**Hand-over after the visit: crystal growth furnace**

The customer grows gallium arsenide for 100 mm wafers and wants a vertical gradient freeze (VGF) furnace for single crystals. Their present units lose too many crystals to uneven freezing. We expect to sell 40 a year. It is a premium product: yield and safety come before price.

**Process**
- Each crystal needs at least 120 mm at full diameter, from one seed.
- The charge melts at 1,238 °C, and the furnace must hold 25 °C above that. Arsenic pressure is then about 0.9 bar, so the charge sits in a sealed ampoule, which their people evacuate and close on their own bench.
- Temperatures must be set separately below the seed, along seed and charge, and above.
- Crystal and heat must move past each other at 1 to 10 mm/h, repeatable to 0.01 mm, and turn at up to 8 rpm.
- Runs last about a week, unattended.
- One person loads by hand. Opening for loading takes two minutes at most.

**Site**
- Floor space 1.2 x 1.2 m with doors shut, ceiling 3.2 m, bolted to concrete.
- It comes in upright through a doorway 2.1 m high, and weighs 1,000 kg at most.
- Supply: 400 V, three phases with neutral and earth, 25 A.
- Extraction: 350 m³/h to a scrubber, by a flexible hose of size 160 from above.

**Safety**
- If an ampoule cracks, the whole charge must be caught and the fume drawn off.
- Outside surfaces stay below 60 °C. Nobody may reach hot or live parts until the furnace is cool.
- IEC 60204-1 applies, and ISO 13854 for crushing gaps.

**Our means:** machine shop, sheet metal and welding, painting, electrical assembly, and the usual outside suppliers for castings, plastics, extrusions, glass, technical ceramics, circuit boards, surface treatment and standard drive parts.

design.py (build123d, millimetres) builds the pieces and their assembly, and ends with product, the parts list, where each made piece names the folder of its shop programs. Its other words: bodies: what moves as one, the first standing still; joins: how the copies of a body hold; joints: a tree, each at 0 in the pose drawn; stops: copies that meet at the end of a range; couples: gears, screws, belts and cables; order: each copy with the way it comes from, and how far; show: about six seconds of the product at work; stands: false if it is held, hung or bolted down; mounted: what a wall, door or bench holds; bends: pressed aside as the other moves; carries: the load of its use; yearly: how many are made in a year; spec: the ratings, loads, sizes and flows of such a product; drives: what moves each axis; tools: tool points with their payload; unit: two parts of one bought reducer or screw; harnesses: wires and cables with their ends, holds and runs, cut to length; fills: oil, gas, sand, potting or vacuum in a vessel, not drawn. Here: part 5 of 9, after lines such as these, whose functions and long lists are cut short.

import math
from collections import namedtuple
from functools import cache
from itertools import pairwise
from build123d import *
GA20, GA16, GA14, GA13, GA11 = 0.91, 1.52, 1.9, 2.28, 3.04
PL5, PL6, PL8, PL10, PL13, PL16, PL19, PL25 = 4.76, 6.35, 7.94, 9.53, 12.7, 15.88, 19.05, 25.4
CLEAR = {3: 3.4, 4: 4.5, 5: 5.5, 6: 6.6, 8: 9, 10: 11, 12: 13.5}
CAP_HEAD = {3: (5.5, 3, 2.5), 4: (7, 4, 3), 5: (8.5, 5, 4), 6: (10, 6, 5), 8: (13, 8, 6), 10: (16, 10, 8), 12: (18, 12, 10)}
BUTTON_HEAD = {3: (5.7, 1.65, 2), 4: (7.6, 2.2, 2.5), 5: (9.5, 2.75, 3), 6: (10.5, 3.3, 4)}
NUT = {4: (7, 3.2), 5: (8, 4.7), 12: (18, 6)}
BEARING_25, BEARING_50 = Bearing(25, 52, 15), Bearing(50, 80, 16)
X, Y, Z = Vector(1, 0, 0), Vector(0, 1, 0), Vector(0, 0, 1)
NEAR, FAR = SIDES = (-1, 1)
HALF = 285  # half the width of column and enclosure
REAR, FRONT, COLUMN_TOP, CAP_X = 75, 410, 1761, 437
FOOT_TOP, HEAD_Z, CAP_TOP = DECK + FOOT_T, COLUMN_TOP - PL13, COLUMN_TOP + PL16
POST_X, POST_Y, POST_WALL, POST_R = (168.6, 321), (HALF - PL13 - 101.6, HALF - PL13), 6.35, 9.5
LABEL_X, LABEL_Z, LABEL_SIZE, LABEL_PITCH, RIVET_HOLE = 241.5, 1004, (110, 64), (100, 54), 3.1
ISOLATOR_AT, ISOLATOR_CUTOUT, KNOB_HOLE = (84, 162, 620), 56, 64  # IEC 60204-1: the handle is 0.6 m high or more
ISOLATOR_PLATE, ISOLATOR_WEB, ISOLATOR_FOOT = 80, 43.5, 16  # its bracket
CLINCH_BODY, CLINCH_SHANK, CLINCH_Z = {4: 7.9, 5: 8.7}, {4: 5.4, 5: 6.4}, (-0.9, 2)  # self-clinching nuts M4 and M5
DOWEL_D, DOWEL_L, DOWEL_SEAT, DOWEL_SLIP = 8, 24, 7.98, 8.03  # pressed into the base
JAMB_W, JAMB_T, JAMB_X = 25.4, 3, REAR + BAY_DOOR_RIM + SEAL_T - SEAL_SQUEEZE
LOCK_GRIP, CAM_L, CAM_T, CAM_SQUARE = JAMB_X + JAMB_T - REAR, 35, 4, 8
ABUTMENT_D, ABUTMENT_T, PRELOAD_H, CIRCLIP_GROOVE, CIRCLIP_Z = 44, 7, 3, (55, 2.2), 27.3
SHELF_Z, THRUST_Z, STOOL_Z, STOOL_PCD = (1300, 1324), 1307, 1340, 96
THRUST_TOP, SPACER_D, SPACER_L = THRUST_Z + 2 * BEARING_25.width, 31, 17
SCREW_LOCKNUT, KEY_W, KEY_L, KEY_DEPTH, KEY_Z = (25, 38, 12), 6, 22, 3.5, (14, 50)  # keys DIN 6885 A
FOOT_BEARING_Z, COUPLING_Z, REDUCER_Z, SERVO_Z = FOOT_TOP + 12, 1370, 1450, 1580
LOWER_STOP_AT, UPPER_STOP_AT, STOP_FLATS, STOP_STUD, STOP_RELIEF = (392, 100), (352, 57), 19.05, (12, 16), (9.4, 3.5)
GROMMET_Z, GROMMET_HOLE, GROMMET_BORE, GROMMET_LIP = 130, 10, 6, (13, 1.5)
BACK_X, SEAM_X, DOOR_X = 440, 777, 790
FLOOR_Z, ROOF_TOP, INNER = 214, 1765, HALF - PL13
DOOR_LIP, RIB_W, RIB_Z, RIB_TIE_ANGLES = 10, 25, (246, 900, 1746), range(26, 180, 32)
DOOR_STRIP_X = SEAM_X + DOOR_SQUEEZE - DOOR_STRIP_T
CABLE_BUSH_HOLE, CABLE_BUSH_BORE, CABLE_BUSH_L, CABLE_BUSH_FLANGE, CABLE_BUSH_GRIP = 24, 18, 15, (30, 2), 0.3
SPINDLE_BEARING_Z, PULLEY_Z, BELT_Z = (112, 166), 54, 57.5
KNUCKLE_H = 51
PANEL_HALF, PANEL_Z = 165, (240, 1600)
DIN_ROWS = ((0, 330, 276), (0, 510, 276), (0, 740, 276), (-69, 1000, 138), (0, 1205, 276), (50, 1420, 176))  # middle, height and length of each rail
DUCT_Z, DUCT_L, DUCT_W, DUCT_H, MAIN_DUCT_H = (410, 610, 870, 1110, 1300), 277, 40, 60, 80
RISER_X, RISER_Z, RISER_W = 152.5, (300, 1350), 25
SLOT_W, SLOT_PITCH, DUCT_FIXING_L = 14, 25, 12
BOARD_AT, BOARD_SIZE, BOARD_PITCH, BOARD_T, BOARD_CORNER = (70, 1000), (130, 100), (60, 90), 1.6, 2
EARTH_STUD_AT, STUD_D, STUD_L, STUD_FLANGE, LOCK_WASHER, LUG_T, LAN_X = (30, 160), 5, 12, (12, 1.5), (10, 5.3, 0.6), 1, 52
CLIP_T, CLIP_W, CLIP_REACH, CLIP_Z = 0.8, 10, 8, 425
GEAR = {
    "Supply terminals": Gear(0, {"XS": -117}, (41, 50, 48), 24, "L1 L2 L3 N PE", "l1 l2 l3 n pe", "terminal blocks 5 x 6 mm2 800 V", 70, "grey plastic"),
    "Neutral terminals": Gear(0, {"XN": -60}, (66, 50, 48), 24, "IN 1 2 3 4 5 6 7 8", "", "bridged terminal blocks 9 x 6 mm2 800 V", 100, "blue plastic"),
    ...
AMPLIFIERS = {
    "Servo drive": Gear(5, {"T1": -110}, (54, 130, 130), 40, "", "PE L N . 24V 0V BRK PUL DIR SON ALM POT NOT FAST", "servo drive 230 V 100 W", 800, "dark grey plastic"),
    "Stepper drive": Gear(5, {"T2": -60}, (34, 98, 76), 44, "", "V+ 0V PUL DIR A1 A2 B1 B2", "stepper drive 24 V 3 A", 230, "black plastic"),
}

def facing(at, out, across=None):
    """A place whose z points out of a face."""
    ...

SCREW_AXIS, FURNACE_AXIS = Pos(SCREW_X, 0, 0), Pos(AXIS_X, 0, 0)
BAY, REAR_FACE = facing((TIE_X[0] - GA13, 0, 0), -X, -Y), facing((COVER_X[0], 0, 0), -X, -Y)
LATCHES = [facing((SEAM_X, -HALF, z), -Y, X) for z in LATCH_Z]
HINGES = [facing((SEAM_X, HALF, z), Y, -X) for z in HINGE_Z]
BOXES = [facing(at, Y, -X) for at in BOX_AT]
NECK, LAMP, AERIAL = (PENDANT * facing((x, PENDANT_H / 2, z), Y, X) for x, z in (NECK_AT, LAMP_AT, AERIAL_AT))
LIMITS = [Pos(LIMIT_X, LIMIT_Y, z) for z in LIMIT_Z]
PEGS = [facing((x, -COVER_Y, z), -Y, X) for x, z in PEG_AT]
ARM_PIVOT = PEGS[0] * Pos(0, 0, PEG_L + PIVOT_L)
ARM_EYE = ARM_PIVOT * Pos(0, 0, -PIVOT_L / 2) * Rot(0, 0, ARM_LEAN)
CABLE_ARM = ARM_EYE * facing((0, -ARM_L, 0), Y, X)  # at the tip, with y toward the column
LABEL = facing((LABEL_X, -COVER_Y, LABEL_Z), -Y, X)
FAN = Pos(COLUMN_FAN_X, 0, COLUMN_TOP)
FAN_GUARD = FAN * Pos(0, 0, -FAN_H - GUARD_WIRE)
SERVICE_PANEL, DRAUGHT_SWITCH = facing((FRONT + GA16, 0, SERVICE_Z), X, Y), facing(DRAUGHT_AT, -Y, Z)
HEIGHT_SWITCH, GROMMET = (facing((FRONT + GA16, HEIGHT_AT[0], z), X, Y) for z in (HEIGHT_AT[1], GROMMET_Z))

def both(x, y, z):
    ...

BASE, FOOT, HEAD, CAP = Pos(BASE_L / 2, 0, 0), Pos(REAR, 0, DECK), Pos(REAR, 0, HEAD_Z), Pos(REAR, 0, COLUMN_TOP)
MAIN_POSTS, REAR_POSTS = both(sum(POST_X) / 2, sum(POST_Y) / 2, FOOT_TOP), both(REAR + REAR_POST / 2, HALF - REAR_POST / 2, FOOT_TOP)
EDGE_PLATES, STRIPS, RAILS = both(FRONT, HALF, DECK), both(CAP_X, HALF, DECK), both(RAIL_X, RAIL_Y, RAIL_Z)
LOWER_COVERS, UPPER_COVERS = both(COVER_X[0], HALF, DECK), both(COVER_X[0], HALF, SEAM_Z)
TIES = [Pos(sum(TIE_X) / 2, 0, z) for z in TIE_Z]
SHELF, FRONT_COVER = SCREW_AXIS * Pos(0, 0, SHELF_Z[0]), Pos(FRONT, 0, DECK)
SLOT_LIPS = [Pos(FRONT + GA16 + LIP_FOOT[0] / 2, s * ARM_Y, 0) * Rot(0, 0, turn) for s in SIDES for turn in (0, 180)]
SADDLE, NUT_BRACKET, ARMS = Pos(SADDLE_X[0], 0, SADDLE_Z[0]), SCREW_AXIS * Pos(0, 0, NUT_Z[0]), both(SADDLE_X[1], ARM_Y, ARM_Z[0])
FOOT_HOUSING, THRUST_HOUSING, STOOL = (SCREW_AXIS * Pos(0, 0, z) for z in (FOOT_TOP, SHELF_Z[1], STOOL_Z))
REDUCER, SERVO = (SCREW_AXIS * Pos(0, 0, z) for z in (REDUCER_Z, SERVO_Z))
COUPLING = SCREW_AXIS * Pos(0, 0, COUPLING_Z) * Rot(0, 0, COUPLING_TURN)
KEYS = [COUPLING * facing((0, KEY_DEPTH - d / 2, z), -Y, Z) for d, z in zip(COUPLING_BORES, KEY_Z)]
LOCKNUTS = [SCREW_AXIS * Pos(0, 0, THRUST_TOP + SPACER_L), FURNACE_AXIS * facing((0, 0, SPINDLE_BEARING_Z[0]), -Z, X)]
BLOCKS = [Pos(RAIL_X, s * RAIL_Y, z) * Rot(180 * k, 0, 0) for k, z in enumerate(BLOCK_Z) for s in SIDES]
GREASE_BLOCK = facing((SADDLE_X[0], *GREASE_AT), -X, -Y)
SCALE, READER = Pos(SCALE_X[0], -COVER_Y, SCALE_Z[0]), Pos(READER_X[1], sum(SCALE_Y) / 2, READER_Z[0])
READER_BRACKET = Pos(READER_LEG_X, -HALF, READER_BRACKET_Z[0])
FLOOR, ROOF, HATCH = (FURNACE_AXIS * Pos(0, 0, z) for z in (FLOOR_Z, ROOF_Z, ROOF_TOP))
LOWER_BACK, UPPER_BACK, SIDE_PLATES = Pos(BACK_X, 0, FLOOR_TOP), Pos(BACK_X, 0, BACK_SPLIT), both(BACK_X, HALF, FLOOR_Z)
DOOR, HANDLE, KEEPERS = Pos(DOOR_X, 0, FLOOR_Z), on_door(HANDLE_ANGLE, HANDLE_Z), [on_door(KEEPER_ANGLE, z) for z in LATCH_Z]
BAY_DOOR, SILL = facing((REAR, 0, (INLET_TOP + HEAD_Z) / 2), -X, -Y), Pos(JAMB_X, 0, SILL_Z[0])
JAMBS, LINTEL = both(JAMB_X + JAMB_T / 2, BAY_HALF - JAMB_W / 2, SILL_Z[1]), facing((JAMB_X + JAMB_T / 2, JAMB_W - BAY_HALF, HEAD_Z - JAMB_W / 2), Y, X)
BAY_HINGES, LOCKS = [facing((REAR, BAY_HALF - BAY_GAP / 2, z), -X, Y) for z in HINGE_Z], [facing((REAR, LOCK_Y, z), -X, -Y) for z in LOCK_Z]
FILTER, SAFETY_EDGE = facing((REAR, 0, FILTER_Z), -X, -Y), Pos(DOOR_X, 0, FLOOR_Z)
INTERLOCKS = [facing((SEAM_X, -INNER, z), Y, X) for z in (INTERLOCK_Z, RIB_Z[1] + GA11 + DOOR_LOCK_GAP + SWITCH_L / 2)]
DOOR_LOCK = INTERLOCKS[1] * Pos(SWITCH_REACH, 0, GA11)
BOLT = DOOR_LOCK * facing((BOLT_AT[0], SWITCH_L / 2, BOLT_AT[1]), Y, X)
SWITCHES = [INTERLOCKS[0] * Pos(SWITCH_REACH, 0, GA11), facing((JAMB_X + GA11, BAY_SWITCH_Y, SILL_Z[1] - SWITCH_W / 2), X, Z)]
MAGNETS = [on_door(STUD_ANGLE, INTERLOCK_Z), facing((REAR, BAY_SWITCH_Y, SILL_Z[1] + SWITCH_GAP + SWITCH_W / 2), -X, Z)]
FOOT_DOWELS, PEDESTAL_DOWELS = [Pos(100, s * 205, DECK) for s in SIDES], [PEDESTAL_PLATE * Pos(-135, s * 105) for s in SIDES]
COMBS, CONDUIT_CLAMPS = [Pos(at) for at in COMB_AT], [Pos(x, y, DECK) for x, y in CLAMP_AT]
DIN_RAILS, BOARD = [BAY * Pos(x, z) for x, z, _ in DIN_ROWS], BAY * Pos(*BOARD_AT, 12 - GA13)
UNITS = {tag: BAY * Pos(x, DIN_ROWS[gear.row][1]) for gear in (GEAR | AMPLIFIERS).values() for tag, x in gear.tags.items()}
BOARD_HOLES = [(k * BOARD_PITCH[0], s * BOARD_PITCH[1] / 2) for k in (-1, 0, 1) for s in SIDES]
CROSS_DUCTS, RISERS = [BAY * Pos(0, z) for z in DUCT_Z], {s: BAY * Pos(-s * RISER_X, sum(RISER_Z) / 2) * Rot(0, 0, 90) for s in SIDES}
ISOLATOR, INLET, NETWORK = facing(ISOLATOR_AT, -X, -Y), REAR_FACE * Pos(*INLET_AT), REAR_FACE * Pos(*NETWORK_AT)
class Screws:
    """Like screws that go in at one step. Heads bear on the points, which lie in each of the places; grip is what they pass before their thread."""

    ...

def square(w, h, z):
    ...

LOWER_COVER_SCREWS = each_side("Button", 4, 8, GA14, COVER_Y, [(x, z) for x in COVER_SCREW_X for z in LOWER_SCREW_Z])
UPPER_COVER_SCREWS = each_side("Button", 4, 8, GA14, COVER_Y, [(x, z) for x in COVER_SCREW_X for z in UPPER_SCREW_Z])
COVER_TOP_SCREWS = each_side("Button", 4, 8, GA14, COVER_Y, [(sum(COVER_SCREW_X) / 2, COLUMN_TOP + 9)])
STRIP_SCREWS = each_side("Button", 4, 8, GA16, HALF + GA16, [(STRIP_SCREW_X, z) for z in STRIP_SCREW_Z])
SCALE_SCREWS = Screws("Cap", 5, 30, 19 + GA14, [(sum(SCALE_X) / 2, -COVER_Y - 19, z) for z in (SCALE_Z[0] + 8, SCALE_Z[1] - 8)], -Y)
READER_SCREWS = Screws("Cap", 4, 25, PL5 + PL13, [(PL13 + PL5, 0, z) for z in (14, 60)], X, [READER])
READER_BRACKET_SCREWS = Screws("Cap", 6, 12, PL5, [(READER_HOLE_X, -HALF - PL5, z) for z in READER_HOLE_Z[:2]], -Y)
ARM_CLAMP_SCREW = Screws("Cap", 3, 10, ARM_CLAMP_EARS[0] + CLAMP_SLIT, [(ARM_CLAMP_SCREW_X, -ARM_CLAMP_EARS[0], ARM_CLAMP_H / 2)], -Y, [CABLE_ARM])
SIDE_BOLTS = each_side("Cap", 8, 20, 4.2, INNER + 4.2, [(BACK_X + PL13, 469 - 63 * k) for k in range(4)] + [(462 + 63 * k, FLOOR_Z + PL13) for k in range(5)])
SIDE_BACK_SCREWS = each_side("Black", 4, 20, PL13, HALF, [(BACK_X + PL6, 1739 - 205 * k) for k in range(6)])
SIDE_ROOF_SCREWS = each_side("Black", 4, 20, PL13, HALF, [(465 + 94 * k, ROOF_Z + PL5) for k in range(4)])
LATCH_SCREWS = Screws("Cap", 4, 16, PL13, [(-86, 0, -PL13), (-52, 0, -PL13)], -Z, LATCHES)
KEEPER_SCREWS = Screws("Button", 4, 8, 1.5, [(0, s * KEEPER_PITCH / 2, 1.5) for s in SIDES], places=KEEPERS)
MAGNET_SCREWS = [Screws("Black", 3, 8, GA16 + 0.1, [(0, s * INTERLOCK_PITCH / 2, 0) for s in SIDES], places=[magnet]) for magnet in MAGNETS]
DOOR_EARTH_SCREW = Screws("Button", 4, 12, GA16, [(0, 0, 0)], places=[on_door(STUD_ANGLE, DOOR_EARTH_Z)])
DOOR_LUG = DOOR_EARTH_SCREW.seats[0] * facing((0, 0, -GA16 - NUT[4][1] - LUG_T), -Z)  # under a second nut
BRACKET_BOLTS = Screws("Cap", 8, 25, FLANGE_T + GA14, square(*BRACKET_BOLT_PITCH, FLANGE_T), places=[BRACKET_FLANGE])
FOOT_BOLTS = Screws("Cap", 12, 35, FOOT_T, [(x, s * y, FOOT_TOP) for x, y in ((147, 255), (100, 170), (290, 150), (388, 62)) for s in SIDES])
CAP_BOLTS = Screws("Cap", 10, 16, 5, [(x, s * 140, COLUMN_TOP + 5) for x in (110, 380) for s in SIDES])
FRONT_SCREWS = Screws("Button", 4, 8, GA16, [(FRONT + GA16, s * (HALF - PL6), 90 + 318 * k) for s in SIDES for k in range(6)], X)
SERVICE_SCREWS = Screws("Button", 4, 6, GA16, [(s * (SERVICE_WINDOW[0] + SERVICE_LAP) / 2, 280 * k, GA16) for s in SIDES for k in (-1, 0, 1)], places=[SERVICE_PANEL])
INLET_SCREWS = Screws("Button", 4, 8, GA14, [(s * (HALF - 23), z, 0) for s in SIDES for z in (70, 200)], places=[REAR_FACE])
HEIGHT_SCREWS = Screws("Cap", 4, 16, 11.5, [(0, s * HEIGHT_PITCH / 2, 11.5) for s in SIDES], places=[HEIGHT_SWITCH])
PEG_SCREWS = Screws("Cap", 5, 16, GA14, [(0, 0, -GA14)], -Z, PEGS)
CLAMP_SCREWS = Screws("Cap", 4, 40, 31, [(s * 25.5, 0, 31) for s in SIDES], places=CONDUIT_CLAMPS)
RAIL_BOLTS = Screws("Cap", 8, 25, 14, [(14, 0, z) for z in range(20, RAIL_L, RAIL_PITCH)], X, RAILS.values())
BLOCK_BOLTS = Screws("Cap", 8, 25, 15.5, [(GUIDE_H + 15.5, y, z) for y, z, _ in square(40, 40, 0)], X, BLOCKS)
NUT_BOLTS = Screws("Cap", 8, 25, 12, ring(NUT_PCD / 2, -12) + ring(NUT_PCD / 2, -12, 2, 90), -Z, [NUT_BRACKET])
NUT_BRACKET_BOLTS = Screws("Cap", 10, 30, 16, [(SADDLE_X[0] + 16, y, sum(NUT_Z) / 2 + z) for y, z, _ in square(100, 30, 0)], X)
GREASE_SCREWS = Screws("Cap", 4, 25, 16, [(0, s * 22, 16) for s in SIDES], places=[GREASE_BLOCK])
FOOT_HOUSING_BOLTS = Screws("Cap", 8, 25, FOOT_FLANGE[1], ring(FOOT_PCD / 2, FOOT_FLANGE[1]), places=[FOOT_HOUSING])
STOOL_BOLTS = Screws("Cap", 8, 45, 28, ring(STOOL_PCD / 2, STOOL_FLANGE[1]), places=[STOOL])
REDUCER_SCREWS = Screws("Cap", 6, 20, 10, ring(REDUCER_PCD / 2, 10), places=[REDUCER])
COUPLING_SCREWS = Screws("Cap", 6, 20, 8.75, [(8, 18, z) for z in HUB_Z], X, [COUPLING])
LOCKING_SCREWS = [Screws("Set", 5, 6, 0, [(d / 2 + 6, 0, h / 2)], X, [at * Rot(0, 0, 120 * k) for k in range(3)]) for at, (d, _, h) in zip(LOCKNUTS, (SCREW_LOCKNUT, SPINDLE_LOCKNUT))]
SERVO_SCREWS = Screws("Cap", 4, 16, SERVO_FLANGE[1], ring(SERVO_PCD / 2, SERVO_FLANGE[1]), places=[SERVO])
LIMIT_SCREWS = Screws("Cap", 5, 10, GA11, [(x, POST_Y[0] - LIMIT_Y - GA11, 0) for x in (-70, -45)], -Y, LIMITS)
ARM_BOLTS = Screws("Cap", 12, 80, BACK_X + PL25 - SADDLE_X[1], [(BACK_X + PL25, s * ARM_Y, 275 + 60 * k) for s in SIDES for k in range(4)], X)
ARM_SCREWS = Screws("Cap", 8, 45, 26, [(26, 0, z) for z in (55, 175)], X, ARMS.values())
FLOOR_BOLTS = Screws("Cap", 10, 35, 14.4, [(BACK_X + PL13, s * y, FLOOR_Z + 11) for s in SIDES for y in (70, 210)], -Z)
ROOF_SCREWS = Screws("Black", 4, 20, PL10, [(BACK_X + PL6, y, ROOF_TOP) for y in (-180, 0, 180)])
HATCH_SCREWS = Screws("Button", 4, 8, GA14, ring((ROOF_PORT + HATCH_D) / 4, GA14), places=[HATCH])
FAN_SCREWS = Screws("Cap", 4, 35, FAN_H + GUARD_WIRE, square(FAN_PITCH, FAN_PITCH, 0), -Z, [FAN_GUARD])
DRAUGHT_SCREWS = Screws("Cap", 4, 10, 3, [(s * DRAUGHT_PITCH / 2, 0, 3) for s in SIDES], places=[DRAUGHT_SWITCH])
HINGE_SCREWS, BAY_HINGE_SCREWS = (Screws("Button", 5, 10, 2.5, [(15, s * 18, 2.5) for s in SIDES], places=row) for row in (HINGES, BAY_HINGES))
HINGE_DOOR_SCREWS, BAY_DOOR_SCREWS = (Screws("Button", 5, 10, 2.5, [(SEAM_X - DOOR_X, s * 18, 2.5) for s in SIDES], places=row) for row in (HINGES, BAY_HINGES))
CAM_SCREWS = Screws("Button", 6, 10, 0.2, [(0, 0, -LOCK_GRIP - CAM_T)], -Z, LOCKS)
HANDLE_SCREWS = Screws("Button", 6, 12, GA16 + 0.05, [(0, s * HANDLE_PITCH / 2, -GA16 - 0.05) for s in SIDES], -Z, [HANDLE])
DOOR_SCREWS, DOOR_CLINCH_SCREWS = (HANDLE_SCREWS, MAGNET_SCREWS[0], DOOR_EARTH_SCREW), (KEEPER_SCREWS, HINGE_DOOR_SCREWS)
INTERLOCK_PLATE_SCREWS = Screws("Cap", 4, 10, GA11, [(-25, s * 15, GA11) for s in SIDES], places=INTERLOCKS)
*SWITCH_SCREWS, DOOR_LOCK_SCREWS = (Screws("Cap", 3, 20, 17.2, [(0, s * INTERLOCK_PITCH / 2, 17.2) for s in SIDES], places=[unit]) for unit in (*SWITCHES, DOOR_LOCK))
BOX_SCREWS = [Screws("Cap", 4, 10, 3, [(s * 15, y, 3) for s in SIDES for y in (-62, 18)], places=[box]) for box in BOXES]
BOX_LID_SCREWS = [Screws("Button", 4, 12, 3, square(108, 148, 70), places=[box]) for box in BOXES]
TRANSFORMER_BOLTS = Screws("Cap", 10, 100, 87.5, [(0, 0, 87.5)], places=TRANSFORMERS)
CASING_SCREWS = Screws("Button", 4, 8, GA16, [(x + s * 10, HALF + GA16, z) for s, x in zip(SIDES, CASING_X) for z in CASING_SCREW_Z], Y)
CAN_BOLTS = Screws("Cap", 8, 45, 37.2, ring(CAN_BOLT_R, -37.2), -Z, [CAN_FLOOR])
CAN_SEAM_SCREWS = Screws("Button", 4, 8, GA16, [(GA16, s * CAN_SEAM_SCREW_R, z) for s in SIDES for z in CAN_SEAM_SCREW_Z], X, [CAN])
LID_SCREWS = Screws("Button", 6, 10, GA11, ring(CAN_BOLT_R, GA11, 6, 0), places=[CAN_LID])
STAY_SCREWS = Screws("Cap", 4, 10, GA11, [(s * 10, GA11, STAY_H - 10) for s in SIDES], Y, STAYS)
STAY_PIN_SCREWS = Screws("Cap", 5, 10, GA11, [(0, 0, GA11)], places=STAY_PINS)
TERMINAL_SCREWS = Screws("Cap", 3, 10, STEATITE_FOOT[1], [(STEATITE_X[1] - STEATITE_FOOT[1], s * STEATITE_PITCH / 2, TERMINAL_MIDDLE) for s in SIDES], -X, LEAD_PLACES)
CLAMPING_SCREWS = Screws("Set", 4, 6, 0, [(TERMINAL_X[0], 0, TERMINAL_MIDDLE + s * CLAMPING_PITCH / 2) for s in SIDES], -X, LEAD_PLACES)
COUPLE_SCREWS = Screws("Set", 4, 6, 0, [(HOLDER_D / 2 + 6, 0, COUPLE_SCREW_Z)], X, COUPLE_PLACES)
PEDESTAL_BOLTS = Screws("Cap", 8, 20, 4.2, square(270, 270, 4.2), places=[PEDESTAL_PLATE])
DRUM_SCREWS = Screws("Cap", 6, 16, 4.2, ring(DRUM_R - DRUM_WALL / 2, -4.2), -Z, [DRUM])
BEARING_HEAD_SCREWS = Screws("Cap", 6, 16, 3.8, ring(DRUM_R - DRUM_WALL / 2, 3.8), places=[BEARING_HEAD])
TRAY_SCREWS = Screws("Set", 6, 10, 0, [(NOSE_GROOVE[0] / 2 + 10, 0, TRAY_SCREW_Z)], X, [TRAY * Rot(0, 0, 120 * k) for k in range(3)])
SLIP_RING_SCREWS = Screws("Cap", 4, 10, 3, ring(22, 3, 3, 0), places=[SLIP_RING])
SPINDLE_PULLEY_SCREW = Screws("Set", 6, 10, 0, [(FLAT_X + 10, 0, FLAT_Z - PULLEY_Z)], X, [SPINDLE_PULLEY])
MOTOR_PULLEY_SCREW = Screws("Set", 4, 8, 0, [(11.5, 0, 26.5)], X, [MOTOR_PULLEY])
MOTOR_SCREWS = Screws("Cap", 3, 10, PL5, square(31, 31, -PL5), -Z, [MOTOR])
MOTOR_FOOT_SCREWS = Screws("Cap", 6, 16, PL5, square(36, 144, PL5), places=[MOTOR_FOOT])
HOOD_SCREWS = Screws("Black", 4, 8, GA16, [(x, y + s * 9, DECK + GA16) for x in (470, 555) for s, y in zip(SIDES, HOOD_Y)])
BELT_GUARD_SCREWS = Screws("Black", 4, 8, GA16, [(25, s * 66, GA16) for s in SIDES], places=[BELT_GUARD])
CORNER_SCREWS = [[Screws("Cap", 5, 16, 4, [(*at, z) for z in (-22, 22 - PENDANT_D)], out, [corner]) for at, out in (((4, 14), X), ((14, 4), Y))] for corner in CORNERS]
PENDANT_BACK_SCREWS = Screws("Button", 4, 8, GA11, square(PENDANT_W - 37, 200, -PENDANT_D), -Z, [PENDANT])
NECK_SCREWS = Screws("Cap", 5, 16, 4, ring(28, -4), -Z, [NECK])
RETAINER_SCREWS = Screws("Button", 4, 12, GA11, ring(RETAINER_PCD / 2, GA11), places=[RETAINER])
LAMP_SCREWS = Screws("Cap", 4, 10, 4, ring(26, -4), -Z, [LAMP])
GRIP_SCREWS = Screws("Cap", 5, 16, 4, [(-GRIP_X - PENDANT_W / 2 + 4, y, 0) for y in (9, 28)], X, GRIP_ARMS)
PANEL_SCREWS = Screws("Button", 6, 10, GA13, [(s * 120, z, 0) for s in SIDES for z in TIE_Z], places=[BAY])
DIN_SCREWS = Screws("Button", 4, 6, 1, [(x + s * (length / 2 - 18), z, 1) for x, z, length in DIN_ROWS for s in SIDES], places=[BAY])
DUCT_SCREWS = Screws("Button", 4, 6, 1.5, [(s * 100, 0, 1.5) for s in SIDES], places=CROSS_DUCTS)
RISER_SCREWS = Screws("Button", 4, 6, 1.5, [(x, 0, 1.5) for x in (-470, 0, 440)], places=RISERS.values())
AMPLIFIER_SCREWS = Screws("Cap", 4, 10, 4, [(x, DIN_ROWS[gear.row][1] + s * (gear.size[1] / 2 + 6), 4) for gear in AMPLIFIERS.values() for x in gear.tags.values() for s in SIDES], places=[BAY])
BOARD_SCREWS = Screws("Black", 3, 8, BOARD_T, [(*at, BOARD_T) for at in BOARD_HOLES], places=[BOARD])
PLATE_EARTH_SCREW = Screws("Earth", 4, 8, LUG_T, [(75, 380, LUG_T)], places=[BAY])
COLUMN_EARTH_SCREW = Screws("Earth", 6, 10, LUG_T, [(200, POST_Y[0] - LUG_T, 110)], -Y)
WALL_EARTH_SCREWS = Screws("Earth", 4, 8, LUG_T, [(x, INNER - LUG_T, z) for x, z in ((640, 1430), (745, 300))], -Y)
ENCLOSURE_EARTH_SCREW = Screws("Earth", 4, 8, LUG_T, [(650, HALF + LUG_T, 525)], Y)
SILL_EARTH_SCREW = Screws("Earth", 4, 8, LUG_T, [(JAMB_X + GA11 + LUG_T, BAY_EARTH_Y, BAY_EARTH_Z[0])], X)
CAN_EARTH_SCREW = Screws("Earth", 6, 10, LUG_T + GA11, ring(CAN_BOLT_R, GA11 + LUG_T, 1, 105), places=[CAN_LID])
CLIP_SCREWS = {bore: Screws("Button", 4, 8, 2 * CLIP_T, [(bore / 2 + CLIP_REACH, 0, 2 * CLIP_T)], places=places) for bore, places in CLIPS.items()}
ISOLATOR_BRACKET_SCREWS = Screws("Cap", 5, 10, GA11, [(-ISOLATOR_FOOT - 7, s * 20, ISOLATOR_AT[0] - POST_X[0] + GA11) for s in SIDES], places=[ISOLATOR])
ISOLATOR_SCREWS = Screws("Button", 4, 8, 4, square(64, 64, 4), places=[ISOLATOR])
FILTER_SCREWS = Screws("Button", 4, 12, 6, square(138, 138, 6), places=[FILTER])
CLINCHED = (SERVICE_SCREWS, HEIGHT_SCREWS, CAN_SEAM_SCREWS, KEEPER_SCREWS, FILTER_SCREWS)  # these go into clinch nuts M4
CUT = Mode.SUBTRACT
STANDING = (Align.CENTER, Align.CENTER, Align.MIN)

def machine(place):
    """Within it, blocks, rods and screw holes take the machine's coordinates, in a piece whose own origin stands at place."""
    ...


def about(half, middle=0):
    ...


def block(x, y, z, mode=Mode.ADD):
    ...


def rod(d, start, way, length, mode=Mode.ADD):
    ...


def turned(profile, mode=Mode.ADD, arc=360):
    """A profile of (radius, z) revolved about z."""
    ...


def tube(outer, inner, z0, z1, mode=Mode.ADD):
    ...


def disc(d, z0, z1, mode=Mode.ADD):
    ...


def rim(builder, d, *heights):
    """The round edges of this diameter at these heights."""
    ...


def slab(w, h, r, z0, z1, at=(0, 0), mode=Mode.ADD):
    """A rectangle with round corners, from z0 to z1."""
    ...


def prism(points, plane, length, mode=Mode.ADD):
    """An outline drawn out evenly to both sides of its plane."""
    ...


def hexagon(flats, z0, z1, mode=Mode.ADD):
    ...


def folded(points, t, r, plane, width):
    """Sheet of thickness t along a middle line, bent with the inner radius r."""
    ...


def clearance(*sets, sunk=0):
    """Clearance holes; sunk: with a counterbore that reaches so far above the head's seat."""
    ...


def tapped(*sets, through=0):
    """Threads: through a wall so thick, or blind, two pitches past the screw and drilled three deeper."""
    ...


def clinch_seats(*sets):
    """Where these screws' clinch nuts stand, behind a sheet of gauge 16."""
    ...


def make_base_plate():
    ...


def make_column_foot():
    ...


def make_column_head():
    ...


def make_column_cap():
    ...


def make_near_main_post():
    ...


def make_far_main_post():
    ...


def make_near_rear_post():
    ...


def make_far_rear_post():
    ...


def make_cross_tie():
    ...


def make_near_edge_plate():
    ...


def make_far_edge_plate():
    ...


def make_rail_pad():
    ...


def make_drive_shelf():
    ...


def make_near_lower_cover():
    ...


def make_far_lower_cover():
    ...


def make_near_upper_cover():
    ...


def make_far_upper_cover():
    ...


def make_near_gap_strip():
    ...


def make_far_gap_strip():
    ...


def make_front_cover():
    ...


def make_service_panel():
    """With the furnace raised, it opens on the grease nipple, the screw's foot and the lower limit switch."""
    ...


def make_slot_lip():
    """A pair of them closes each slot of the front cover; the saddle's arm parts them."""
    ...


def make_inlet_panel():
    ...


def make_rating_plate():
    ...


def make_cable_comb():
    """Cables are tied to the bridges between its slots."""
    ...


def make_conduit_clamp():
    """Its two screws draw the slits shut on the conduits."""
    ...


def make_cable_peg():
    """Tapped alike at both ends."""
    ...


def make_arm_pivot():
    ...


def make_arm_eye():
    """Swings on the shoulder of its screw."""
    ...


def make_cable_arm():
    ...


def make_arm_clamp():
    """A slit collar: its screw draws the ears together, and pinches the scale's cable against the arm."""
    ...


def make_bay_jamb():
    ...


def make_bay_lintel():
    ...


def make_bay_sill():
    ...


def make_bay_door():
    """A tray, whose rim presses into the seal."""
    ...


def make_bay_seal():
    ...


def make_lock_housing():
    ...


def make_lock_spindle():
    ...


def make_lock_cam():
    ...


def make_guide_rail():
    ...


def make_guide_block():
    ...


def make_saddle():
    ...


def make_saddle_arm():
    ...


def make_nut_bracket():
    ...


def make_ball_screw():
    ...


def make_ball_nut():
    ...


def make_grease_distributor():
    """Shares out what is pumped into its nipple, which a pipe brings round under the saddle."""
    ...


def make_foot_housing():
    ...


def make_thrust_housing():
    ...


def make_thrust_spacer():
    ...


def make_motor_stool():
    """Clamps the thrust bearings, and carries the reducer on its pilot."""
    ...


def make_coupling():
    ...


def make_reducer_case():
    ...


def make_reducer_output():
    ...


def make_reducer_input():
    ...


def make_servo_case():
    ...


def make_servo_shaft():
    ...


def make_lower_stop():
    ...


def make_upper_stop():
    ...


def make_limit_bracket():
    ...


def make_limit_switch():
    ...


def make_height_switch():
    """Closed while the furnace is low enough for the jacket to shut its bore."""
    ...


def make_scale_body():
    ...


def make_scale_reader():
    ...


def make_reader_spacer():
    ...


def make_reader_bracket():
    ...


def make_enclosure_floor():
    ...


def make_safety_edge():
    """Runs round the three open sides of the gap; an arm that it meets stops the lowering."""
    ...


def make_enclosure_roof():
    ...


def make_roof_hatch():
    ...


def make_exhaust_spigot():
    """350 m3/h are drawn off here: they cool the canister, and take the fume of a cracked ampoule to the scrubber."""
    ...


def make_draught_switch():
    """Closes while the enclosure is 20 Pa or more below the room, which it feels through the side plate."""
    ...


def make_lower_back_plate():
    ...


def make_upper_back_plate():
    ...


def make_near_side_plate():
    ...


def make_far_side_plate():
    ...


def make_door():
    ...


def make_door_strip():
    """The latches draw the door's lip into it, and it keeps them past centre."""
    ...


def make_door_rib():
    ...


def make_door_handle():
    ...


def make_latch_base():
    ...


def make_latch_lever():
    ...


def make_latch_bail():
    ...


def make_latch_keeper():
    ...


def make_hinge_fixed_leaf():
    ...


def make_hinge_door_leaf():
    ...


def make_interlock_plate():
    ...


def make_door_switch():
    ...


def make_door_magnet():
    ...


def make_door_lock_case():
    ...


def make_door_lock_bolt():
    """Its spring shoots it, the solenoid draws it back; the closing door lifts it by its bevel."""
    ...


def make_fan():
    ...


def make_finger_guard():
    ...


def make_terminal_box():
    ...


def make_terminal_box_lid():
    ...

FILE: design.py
def make_button_body():
    with BuildPart() as body:
        turned([(0, -45), (10, -45), (10, -16), (11, -16), (11, 0), (14.5, 0), (14.5, 6), (13, 9), (11.6, 9), (11.6, 2), (5.05, 2), (5.05, -15), (0, -15)])
    return body.part


def make_button_cap():
    with BuildPart() as cap:
        turned([(0, -10), (5, -10), (5, 5), (11.5, 5), (11.5, 10), (10.5, 11), (0, 11)])
    return cap.part


def make_stop_mushroom():
    with BuildPart() as cap:
        turned([(0, -10), (5, -10), (5, 6), (11.5, 6), (11.5, 17), (20, 19), (20, 29), (0, 29)])
        fillet(cap.edges().sort_by(Axis.Z)[-1], 5)
    return cap.part


def make_button_nut():
    with BuildPart() as nut:
        hexagon(27, 0, 5)
        Hole(11)
    return nut.part


def knuckle_half(side):
    with BuildPart() as half:
        rod(50, (0, 0, KNUCKLE_H), side * Y, 19)
        fillet(half.edges().filter_by(GeomType.CIRCLE).sort_by(Axis((0, 0, 0), side * Y))[-1], 9)
    return half.part


def make_lamp_base():
    with BuildPart() as base:
        turned([(0, 0), (35, 0), (35, 12), (32, 15), (21, 17), (17, 24), (17, 36), (0, 36)])
        rod(50.6, (0, 0, KNUCKLE_H), -Y, 20, CUT)
        add(knuckle_half(FAR))
        rod(8, (0, 0, KNUCKLE_H), -Y, 16)  # the knuckle's screw
        rod(17, (0, -15, KNUCKLE_H), -Y, 3)
        with machine(LAMP):
            tapped(LAMP_SCREWS, through=8.5)
    return base.part


def make_lamp_body():
    with BuildPart() as body:
        turned([(0, 76.5), (9, 76.5), (9, 134), (17, 134), (19, 137), (23.5, 175), (23.5, 192), (0, 192)])
        block(about(7), (-5.5, 0), (70, 77))
        add(knuckle_half(NEAR))
        rod(8.1, (0, 0, KNUCKLE_H), -Y, 19, CUT)
        rod(19, (0, -15, KNUCKLE_H), -Y, 4, CUT)
    return body.part


def make_lamp_lens():
    with BuildPart() as lens:
        turned([(0, 192), (23, 192), (20.5, 261), (0, 261)])
        fillet(lens.edges().sort_by(Axis.Z)[-1], 5)
    return lens.part


def make_aerial():
    with BuildPart() as aerial:
        turned([(0, -8), (3, -8), (3, 0), (6, 0), (6, 16), (4.5, 24), (3.5, 57), (2.5, 58), (0, 58)])
    return aerial.part


# ---------------------------------------------------------------- electrical bay
def make_mounting_plate():
    with BuildPart() as plate:
        slab(2 * PANEL_HALF, PANEL_Z[1] - PANEL_Z[0], 4, -GA13, 0)
        with machine(BAY * Pos(0, sum(PANEL_Z) / 2)):
            clearance(PANEL_SCREWS)
            tapped(DIN_SCREWS, DUCT_SCREWS, RISER_SCREWS, AMPLIFIER_SCREWS, PLATE_EARTH_SCREW, through=GA13)
            with Locations(*BOARD_SCREWS.seats):
                Cylinder(2.1, 40, mode=CUT)
    return plate.part


def make_din_rail(row):
    """IEC 60715, 35 x 7.5."""
    half = [(13.5, 0), (13.5, 6.5), (17.5, 6.5), (17.5, 7.5), (12.5, 7.5), (12.5, 1)]
    with BuildPart() as rail:
        prism(half + [(-y, z) for y, z in reversed(half)], Plane.YZ, DIN_ROWS[row][2])
        with machine(DIN_RAILS[row]):
            clearance(DIN_SCREWS)
    return rail.part


def duct(length, width, height, screws, place):
    """A trough with slotted walls, and long holes in its floor for the screws."""
    block(about(length / 2), about(width / 2), (0, height))
    block(about(length / 2), about(width / 2 - 1.5), (1.5, height), CUT)
    with Locations(*[(place.inverse() * seat).position for seat in screws.seats]):
        Box(DUCT_FIXING_L, CLEAR[screws.d], 4, mode=CUT)
    with Locations((0, 0, 8)), GridLocations(SLOT_PITCH, 1, int(length // SLOT_PITCH), 1):
        Box(SLOT_W, width, height, align=STANDING, mode=CUT)


def make_cross_duct(height):
    with BuildPart() as trough:
        duct(DUCT_L, DUCT_W, height, DUCT_SCREWS, CROSS_DUCTS[0])
    return trough.part


def make_riser_duct(side):
    with BuildPart() as trough:
        duct(RISER_Z[1] - RISER_Z[0], RISER_W, DUCT_H, RISER_SCREWS, RISERS[side])
        with Locations(*[(z - sum(RISER_Z) / 2, -side * RISER_W / 2, 1.5) for z in DUCT_Z]):  # broken out at the cross ducts
            Box(DUCT_W, 4, DUCT_H, align=STANDING, mode=CUT)
    return trough.part


def make_duct_cover(length, width):
    half = [(width / 2 + 1.2, DUCT_H + 1.5), (width / 2 + 1.2, DUCT_H - 6), (width / 2 - 0.02, DUCT_H - 6), (width / 2 - 0.02, DUCT_H)]
    with BuildPart() as cover:
        prism(half + [(-y, z) for y, z in reversed(half)], Plane.YZ, length)
    return cover.part


def terminal_places(gear):
    """Each terminal's name, place across the unit, and side."""
    rows = ((gear.upper.split(), 1), (gear.lower.split(), -1))
    return [(name, ((k + 0.5) / len(names) - 0.5) * gear.size[0], side) for names, side in rows for k, name in enumerate(names) if name != "."]


def terminal_mouths(gear, shoulder):
    """Where the wires go in, and the wells of the clamping screws in the shoulder above them."""
    w, h, _ = gear.size
    r = min(3.3, 0.36 * w / max(len(gear.upper.split()), len(gear.lower.split())))
    places = [(x, side) for _, x, side in terminal_places(gear)]
    with Locations(*[facing((x, side * h / 2, gear.entry), Y) for x, side in places], *[Pos(x, side * (h / 2 - 7), shoulder) for x, side in places]):
        Cylinder(r, 4, mode=CUT)


def make_switchgear(name):
    gear = GEAR[name]
    w, h, depth = gear.size
    with BuildPart() as unit:
        foot = [(16.9, 3.5), (16.9, 6.45), (17.55, 6.45), (17.55, 7.5)]  # it clips over the rail
        half = [(min(22.5, h / 4), depth), (min(22.5, h / 4), depth - 10), (h / 2, depth - 10), (h / 2, 3.5), *foot]
        prism(half + [(-y, z) for y, z in reversed(half)], Plane.YZ, w)
        terminal_mouths(gear, depth - 10)
        if "breaker" in name:  # its toggle
            block(about(w / 2 - 2), (2, 9), (depth, depth + 9))
        if "heat sink" in gear.what:
            with Locations((0, 0, 78)), GridLocations(w, 1, 2, 1), Locations(*[(0, 0, 9 * k) for k in range(-2, 3)]):
                Box(0.8 * w, h, 6, mode=CUT)
        if "Ethernet" in gear.what:  # RJ45
            block(about(6, LAN_X), about(4.2), (depth - 14, depth), CUT)
    return unit.part


def make_amplifier(name):
    gear = AMPLIFIERS[name]
    w, h, depth = gear.size
    with BuildPart() as unit:
        block(about(w / 2), about(h / 2 + 12), (0, 4))
        block(about(w / 2), about(h / 2), (4, depth))
        block(about(w / 2 - 6), (h / 2 - 32, h / 2 - 18), (depth - 1, depth), CUT)  # display and switches
        terminal_mouths(gear, depth)
        with machine(UNITS[next(iter(gear.tags))]):
            clearance(AMPLIFIER_SCREWS)
    return unit.part


def make_zone_board():
    """Passes the six firing signals to the thyristors while the heater contactor is on, feeds fan, sensors, pendant and scale, and lifts the scale's signals to 24 V."""
    with BuildPart() as board:
        slab(*BOARD_SIZE, BOARD_CORNER, 0, BOARD_T)
        with Locations(*BOARD_HOLES):
            Hole(1.6)
    return board.part


def make_isolator_bracket():
    """Stands on the far main post, and holds the isolator's knob through the bay door."""
    t, half = GA11 / 2, ISOLATOR_PLATE / 2
    foot = ISOLATOR_AT[0] - POST_X[0] + t
    with BuildPart() as bracket:
        folded([(half, -t), (-ISOLATOR_WEB, -t), (-ISOLATOR_WEB, foot), (-ISOLATOR_FOOT, foot)], GA11, GA11, Plane.XZ.offset(-half), ISOLATOR_PLATE)
        slab(ISOLATOR_CUTOUT, ISOLATOR_CUTOUT, 3, -GA11, 0, mode=CUT)
        with machine(ISOLATOR):
            clearance(ISOLATOR_BRACKET_SCREWS)
            tapped(ISOLATOR_SCREWS, through=GA11)
    return bracket.part


def make_isolator_case():
    with BuildPart() as case:
        slab(76, 76, 5, 0, 4)
        slab(55, 55, 3, -62, 0)
        rod(8.1, (0, 0, 4), -Z, 25, CUT)
        with machine(ISOLATOR):
            clearance(ISOLATOR_SCREWS)
    return case.part


def make_isolator_knob():
    with BuildPart() as knob:
        turned([(0, -20), (4, -20), (4, 4.05), (25, 4.05), (24, 12), (0, 12)])
        slab(13, 54, 5, 12, 30)
    return knob.part


def make_supply_gland():
    with BuildPart() as gland:
        hexagon(36, 0, 6)
        turned([(0, -12), (16, -12), (16, 10), (18, 10), (18, 26), (13, 33), (0, 33)])
        Hole(8)
    return gland.part


def make_gland_nut():
    with BuildPart() as nut:
        hexagon(38, 0, 6)
        Hole(16)
    return nut.part


def make_network_socket():
    with BuildPart() as socket:
        turned([(0, -30), (10.5, -30), (10.5, -16), (11, -16), (11, 0), (14.5, 0), (14.5, 5), (0, 5)])
        for z in ((-9, 5), (-30, -16)):
            block(about(6), about(4.2), z, CUT)
    return socket.part


def make_air_filter():
    with BuildPart() as grille:
        slab(150, 150, 4, 0, 6)
        slab(124, 124, 3, -16, 0)
        with GridLocations(1, 12, 1, 9):
            Box(112, 6, 40, mode=CUT)
        with machine(FILTER):
            clearance(FILTER_SCREWS)
    return grille.part


# ---------------------------------------------------------------- standard parts
@cache
def make_screw(kind, d, length):
    tip = min(0.12 * d, 0.6)
    shank = [(0, -length), (d / 2 - tip, -length), (d / 2, tip - length), (d / 2, 0)]
    with BuildPart() as screw:
        if kind == "Set":
            h, key = 0, d / 2
            turned(shank + [(0, 0)])
        elif kind == "Cap":
            across, h, key = CAP_HEAD[d]
            turned(shank + [(across / 2, 0), (across / 2, 0.9 * h), (0.45 * across, h), (0, h)])
        else:
            across, h, key = BUTTON_HEAD[d]
            with BuildSketch(Plane.XZ):
                with BuildLine():
                    Polyline((0.24 * across, h), (0, h), *shank, (across / 2, 0), (across / 2, 0.15 * h))
                    RadiusArc((across / 2, 0.15 * h), (0.24 * across, h), -0.6 * across)
                make_face()
            revolve(axis=Axis.Z)
        hexagon(key, h - 0.55 * (h or d), h, CUT)
    return screw.part


@cache
def make_nut(d):
    flats, h = NUT[d]
    with BuildPart() as nut:
        hexagon(flats, 0, h)
        turned([(d / 2, 0), (flats / 2, 0), (flats, h / 2), (flats / 2, h), (d / 2, h)], Mode.INTERSECT)
    return nut.part


def make_locknut(d, outside, h, locking=None):
    """A slotted round nut; locking: the set screws that press its brass pads onto the thread."""
    with BuildPart() as nut:
        turned([(d / 2, 0), (outside / 2 - 5.5 + d / 25, 0), (outside / 2, 2), (outside / 2, h), (d / 2, h)])
        with PolarLocations(outside / 2, 3 if locking else 4, 180):
            Box(4, 5, 2 * h, mode=CUT)
        if locking:
            with PolarLocations(0, 3):
                rod(locking.d, (0, 0, h / 2), X, outside, CUT)
    return nut.part


def make_parallel_key():
    with BuildPart() as key:
        with BuildSketch():
            SlotOverall(KEY_L, KEY_W)
        extrude(amount=KEY_W)
    return key.part


def make_inner_ring(bore, outside, width):
    with BuildPart() as race:
        tube(bore / 2 + 0.16 * (outside - bore), bore / 2, 0, width)
    return race.part


def make_outer_ring(bore, outside, width):
    with BuildPart() as race:
        tube(outside / 2, bore / 2 + 0.16 * (outside - bore) + 0.2, 0, width)
        chamfer(race.edges().filter_by(GeomType.CIRCLE).group_by(SortBy.RADIUS)[-1], 0.3)
    return race.part


def make_rivet():
    grip = GA20 + GA14
    with BuildPart() as rivet:
        with BuildSketch(Plane.XZ):
            with BuildLine():
                Polyline((2.6, 0), (1.5, 0), (1.5, -grip), (2.6, -grip))
                RadiusArc((2.6, -grip), (0, -grip - 1.8), 2.8)
                Line((0, -grip - 1.8), (0, 1.8))
                RadiusArc((0, 1.8), (2.6, 0), 2.8)
            make_face()
        revolve(axis=Axis.Z)
    return rivet.part


def make_dowel(d, length):
    with BuildPart() as pin:
        rod(d, (0, 0, 0), Z, length)
        chamfer(pin.edges().filter_by(GeomType.CIRCLE), d / 10)
    return pin.part


def make_circlip():
    with BuildPart() as clip:
        turned([(23, 0), (27.5, 0), (27.5, 2), (23, 2)], arc=310)
    return clip.part


def make_preload_washer():
    with BuildPart() as washer:
        tube(25.7, 21, 0, PRELOAD_H)
    return washer.part


def make_earth_stud():
    """Welded on, and masked for coating: the lug lies on its bare flange."""
    with BuildPart() as stud:
        disc(STUD_FLANGE[0], 0, STUD_FLANGE[1])
        disc(STUD_D, 0, STUD_L)
        chamfer(rim(stud, STUD_D, STUD_L), 0.6)
    return stud.part


def make_lock_washer():
    outer, inner, t = LOCK_WASHER
    with BuildPart() as washer:
        tube(outer / 2, inner / 2, 0, t)
    return washer.part


def make_clinch_nut(d):
    with BuildPart() as nut:
        disc(CLINCH_BODY[d], 0, CLINCH_Z[1])
        disc(CLINCH_SHANK[d], CLINCH_Z[0], 0)
        Hole(d / 2)
    return nut.part


def make_clip(bore):
    r = bore / 2 + CLIP_T
    with BuildPart() as band:
        with BuildSketch(Plane.XZ) as section:
            Rectangle(bore / 2 + CLIP_REACH + 5, 2 * CLIP_T, align=Align.MIN)
            with Locations((0, r)):
                Circle(r)
                Circle(bore / 2, mode=CUT)
        extrude(section.sketch, CLIP_W / 2, both=True)
        rod(CLEAR[4], (bore / 2 + CLIP_REACH, 0, 0), Z, 2 * CLIP_T, CUT)
    return band.part


def make_tie_mount():
    with BuildPart() as mount:
        slab(28, 28, 2, 0, 2)
        slab(10, 12, 1, 2, 6)
        block(about(6), about(3), (2, 4), CUT)
    return mount.part


def make_cable_bush(bore=CABLE_BUSH_BORE):
    with BuildPart() as bush:
        disc(CABLE_BUSH_FLANGE[0], 0, CABLE_BUSH_FLANGE[1])
        tube((CABLE_BUSH_HOLE + CABLE_BUSH_GRIP) / 2, CABLE_BUSH_BORE / 2, -CABLE_BUSH_L, 0)
        chamfer(rim(bush, CABLE_BUSH_HOLE + CABLE_BUSH_GRIP, -CABLE_BUSH_L), 1)
        if bore:
            Hole(bore / 2)
    return bush.part


def make_grommet():
    d, t = GROMMET_LIP
    with BuildPart() as grommet:
        tube(d / 2, GROMMET_BORE / 2, -GA16 - t, t)
        tube(d / 2, GROMMET_HOLE / 2, -GA16, 0, CUT)
    return grommet.part


def make_standoff():
    with BuildPart() as standoff:
        tube(2.1, 1.5, 0, 12)
    return standoff.part


def each(places, piece):
    return [place * piece for place in places]

def screws(name):
    return [seat * make_screw(group.kind, group.d, group.length) for group in Screws.sets if group.name == name for seat in group.seats]


def nuts(*sets):
    return [seat * Pos(0, 0, -group.grip - 0.02 - NUT[group.d][1]) * make_nut(group.d) for group in sets for seat in group.seats]


def switchgear(name):
    return each([UNITS[tag] for tag in GEAR[name].tags], make_switchgear(name))


def stacked(axis, *heights):
    return [axis * Pos(0, 0, z) for z in heights]


FOOT_BEARING, THRUST_BEARINGS = stacked(SCREW_AXIS, FOOT_BEARING_Z), stacked(SCREW_AXIS, THRUST_Z, THRUST_Z + 15)
SPINDLE_BEARINGS = stacked(FURNACE_AXIS, *SPINDLE_BEARING_Z)
OVER = Rot(180, 0, 0)

if __name__ == "__main__":
    assembly = Compound(children=[
        BASE * make_base_plate(),  # Base plate-1
        FOOT * make_column_foot(),  # Column foot-1
        *each([at * Pos(0, 0, -DOWEL_L / 2) for at in FOOT_DOWELS + PEDESTAL_DOWELS], make_dowel(DOWEL_D, DOWEL_L)),  # Dowel
        HEAD * make_column_head(),  # Column head-1
        CAP * make_column_cap(),  # Column cap-1
        MAIN_POSTS[NEAR] * make_near_main_post(),  # Near main post-1
        MAIN_POSTS[FAR] * make_far_main_post(),  # Far main post-1
        REAR_POSTS[NEAR] * make_near_rear_post(),  # Near rear post-1
        REAR_POSTS[FAR] * make_far_rear_post(),  # Far rear post-1
        *each(TIES, make_cross_tie()),  # Cross tie
        EDGE_PLATES[NEAR] * make_near_edge_plate(),  # Near edge plate-1
        EDGE_PLATES[FAR] * make_far_edge_plate(),  # Far edge plate-1
        *each(RAILS.values(), make_rail_pad()),  # Rail pad
        SHELF * make_drive_shelf(),  # Drive shelf-1
        LOWER_COVERS[NEAR] * make_near_lower_cover(),  # Near lower cover-1
        LOWER_COVERS[FAR] * make_far_lower_cover(),  # Far lower cover-1
        UPPER_COVERS[NEAR] * make_near_upper_cover(),  # Near upper cover-1
        UPPER_COVERS[FAR] * make_far_upper_cover(),  # Far upper cover-1
        STRIPS[NEAR] * make_near_gap_strip(),  # Near gap strip-1
        STRIPS[FAR] * make_far_gap_strip(),  # Far gap strip-1
        FRONT_COVER * make_front_cover(),  # Front cover-1
        SERVICE_PANEL * make_service_panel(),  # Service panel-1
        *each(clinch_seats(*CLINCHED), make_clinch_nut(4)),  # Clinch nut
        *each(clinch_seats(HINGE_DOOR_SCREWS, BAY_DOOR_SCREWS), make_clinch_nut(5)),  # Hinge clinch nut
        *each(SLOT_LIPS, make_slot_lip()),  # Slot lip
        REAR_FACE * make_inlet_panel(),  # Inlet panel-1
        *each(JAMBS.values(), make_bay_jamb()),  # Bay jamb
        LINTEL * make_bay_lintel(),  # Bay lintel-1
        SILL * make_bay_sill(),  # Bay sill-1
        BAY_DOOR * Pos(0, 0, REAR - JAMB_X) * make_bay_seal(),  # Bay seal-1
        BAY_DOOR * make_bay_door(),  # Bay door-1
        *each(LOCKS, make_lock_housing()),  # Lock housing
        *each(LOCKS, make_lock_spindle()),  # Lock spindle
        *each([at * Pos(0, 0, -LOCK_GRIP) for at in LOCKS], make_lock_cam()),  # Lock cam
        LABEL * make_rating_plate(),  # Rating plate-1
        *each([LABEL * Pos(at) for at in square(*LABEL_PITCH, GA20)], make_rivet()),  # Rivet
        *each(COMBS, make_cable_comb()),  # Cable comb
        *each(CONDUIT_CLAMPS, make_conduit_clamp()),  # Conduit clamp
        *each(PEGS, make_cable_peg()),  # Cable peg
        ARM_PIVOT * make_arm_pivot(),  # Arm pivot-1
        ARM_EYE * make_arm_eye(),  # Arm eye-1
        CABLE_ARM * make_cable_arm(),  # Cable arm-1
        CABLE_ARM * make_arm_clamp(),  # Arm clamp-1
        *each(RAILS.values(), make_guide_rail()),  # Guide rail
        *each(BLOCKS, make_guide_block()),  # Guide block
        SADDLE * make_saddle(),  # Saddle-1
        *each(ARMS.values(), make_saddle_arm()),  # Saddle arm
        NUT_BRACKET * make_nut_bracket(),  # Nut bracket-1
        GREASE_BLOCK * make_grease_distributor(),  # Grease distributor-1
        SCREW_AXIS * make_ball_screw(),  # Ball screw-1
        NUT_BRACKET * make_ball_nut(),  # Ball nut-1
        FOOT_HOUSING * make_foot_housing(),  # Foot housing-1
        *each(FOOT_BEARING, make_inner_ring(*BEARING_25)),  # Foot bearing inner
        *each(FOOT_BEARING, make_outer_ring(*BEARING_25)),  # Foot bearing outer
        FOOT_BEARING[0] * OVER * make_preload_washer(),  # Preload washer-1
        FOOT_HOUSING * Pos(0, 0, CIRCLIP_Z) * make_circlip(),  # Circlip-1
        THRUST_HOUSING * make_thrust_housing(),  # Thrust housing-1
        *each(THRUST_BEARINGS, make_inner_ring(*BEARING_25)),  # Thrust bearing inner
        *each(THRUST_BEARINGS, make_outer_ring(*BEARING_25)),  # Thrust bearing outer
        SCREW_AXIS * Pos(0, 0, THRUST_TOP) * make_thrust_spacer(),  # Thrust spacer-1
        LOCKNUTS[0] * make_locknut(*SCREW_LOCKNUT, LOCKING_SCREWS[0]),  # Screw locknut-1
        STOOL * make_motor_stool(),  # Motor stool-1
        COUPLING * make_coupling(),  # Coupling-1
        *each(KEYS, make_parallel_key()),  # Parallel key
        REDUCER * make_reducer_case(),  # Reducer case-1
        REDUCER * make_reducer_output(),  # Reducer output-1
        REDUCER * make_reducer_input(),  # Reducer input-1
        SERVO * make_servo_case(),  # Servo case-1
        SERVO * make_servo_shaft(),  # Servo shaft-1
        *each(both(*LOWER_STOP_AT, FOOT_TOP).values(), make_lower_stop()),  # Lower stop
        *each([at * OVER for at in both(*UPPER_STOP_AT, SHELF_Z[0]).values()], make_upper_stop()),  # Upper stop
        *each(LIMITS, make_limit_bracket()),  # Limit bracket
        *each([at * Rot(0, 90, 0) for at in LIMITS], make_limit_switch()),  # Limit switch
        *each([at * facing((x, 0, 0), X) for x in (-6, GA11) for at in LIMITS], make_nut(12)),  # Switch nut
        HEIGHT_SWITCH * make_height_switch(),  # Height switch-1
        GROMMET * make_grommet(),  # Grommet-1
        SCALE * make_scale_body(),  # Scale body-1
        READER * make_scale_reader(),  # Scale reader-1
        READER * make_reader_spacer(),  # Reader spacer-1
        READER_BRACKET * make_reader_bracket(),  # Reader bracket-1
        FLOOR * make_enclosure_floor(),  # Enclosure floor-1
        SAFETY_EDGE * make_safety_edge(),  # Safety edge-1
        ROOF * make_enclosure_roof(),  # Enclosure roof-1
        HATCH * make_roof_hatch(),  # Roof hatch-1
        HATCH * Pos(0, 0, GA14) * make_exhaust_spigot(),  # Exhaust spigot-1
        DRAUGHT_SWITCH * make_draught_switch(),  # Draught switch-1
        LOWER_BACK * make_lower_back_plate(),  # Lower back plate-1
        UPPER_BACK * make_upper_back_plate(),  # Upper back plate-1
        SIDE_PLATES[NEAR] * make_near_side_plate(),  # Near side plate-1
        SIDE_PLATES[FAR] * make_far_side_plate(),  # Far side plate-1
        DOOR * make_door(),  # Door-1
        Pos(DOOR_STRIP_X, PL13 / 2 - HALF, FLOOR_Z) * make_door_strip(),  # Door strip-1
        *each(stacked(Pos(DOOR_X, 0, 0), *RIB_Z), make_door_rib()),  # Door rib
        HANDLE * make_door_handle(),  # Door handle-1
        *each(LATCHES, make_latch_base()),  # Latch base
        *each(LATCHES, make_latch_lever()),  # Latch lever
        *each(LATCHES, make_latch_bail()),  # Latch bail
        *each(KEEPERS, make_latch_keeper()),  # Latch keeper
        *each(HINGES + BAY_HINGES, make_hinge_fixed_leaf()),  # Hinge fixed leaf
        *each(HINGES + BAY_HINGES, make_hinge_door_leaf()),  # Hinge door leaf
        *each(INTERLOCKS, make_interlock_plate()),  # Interlock plate
        DOOR_LOCK * make_door_lock_case(),  # Door lock case-1
        BOLT * make_door_lock_bolt(),  # Door lock bolt-1
        *each(SWITCHES, make_door_switch()),  # Door switch
        *each(MAGNETS, make_door_magnet()),  # Door magnet
        FAN * make_fan(),  # Fan-1
        FAN_GUARD * make_finger_guard(),  # Finger guard-1
        *each(BOXES, make_terminal_box()),  # Terminal box
        *each(BOXES, make_terminal_box_lid()),  # Terminal box lid
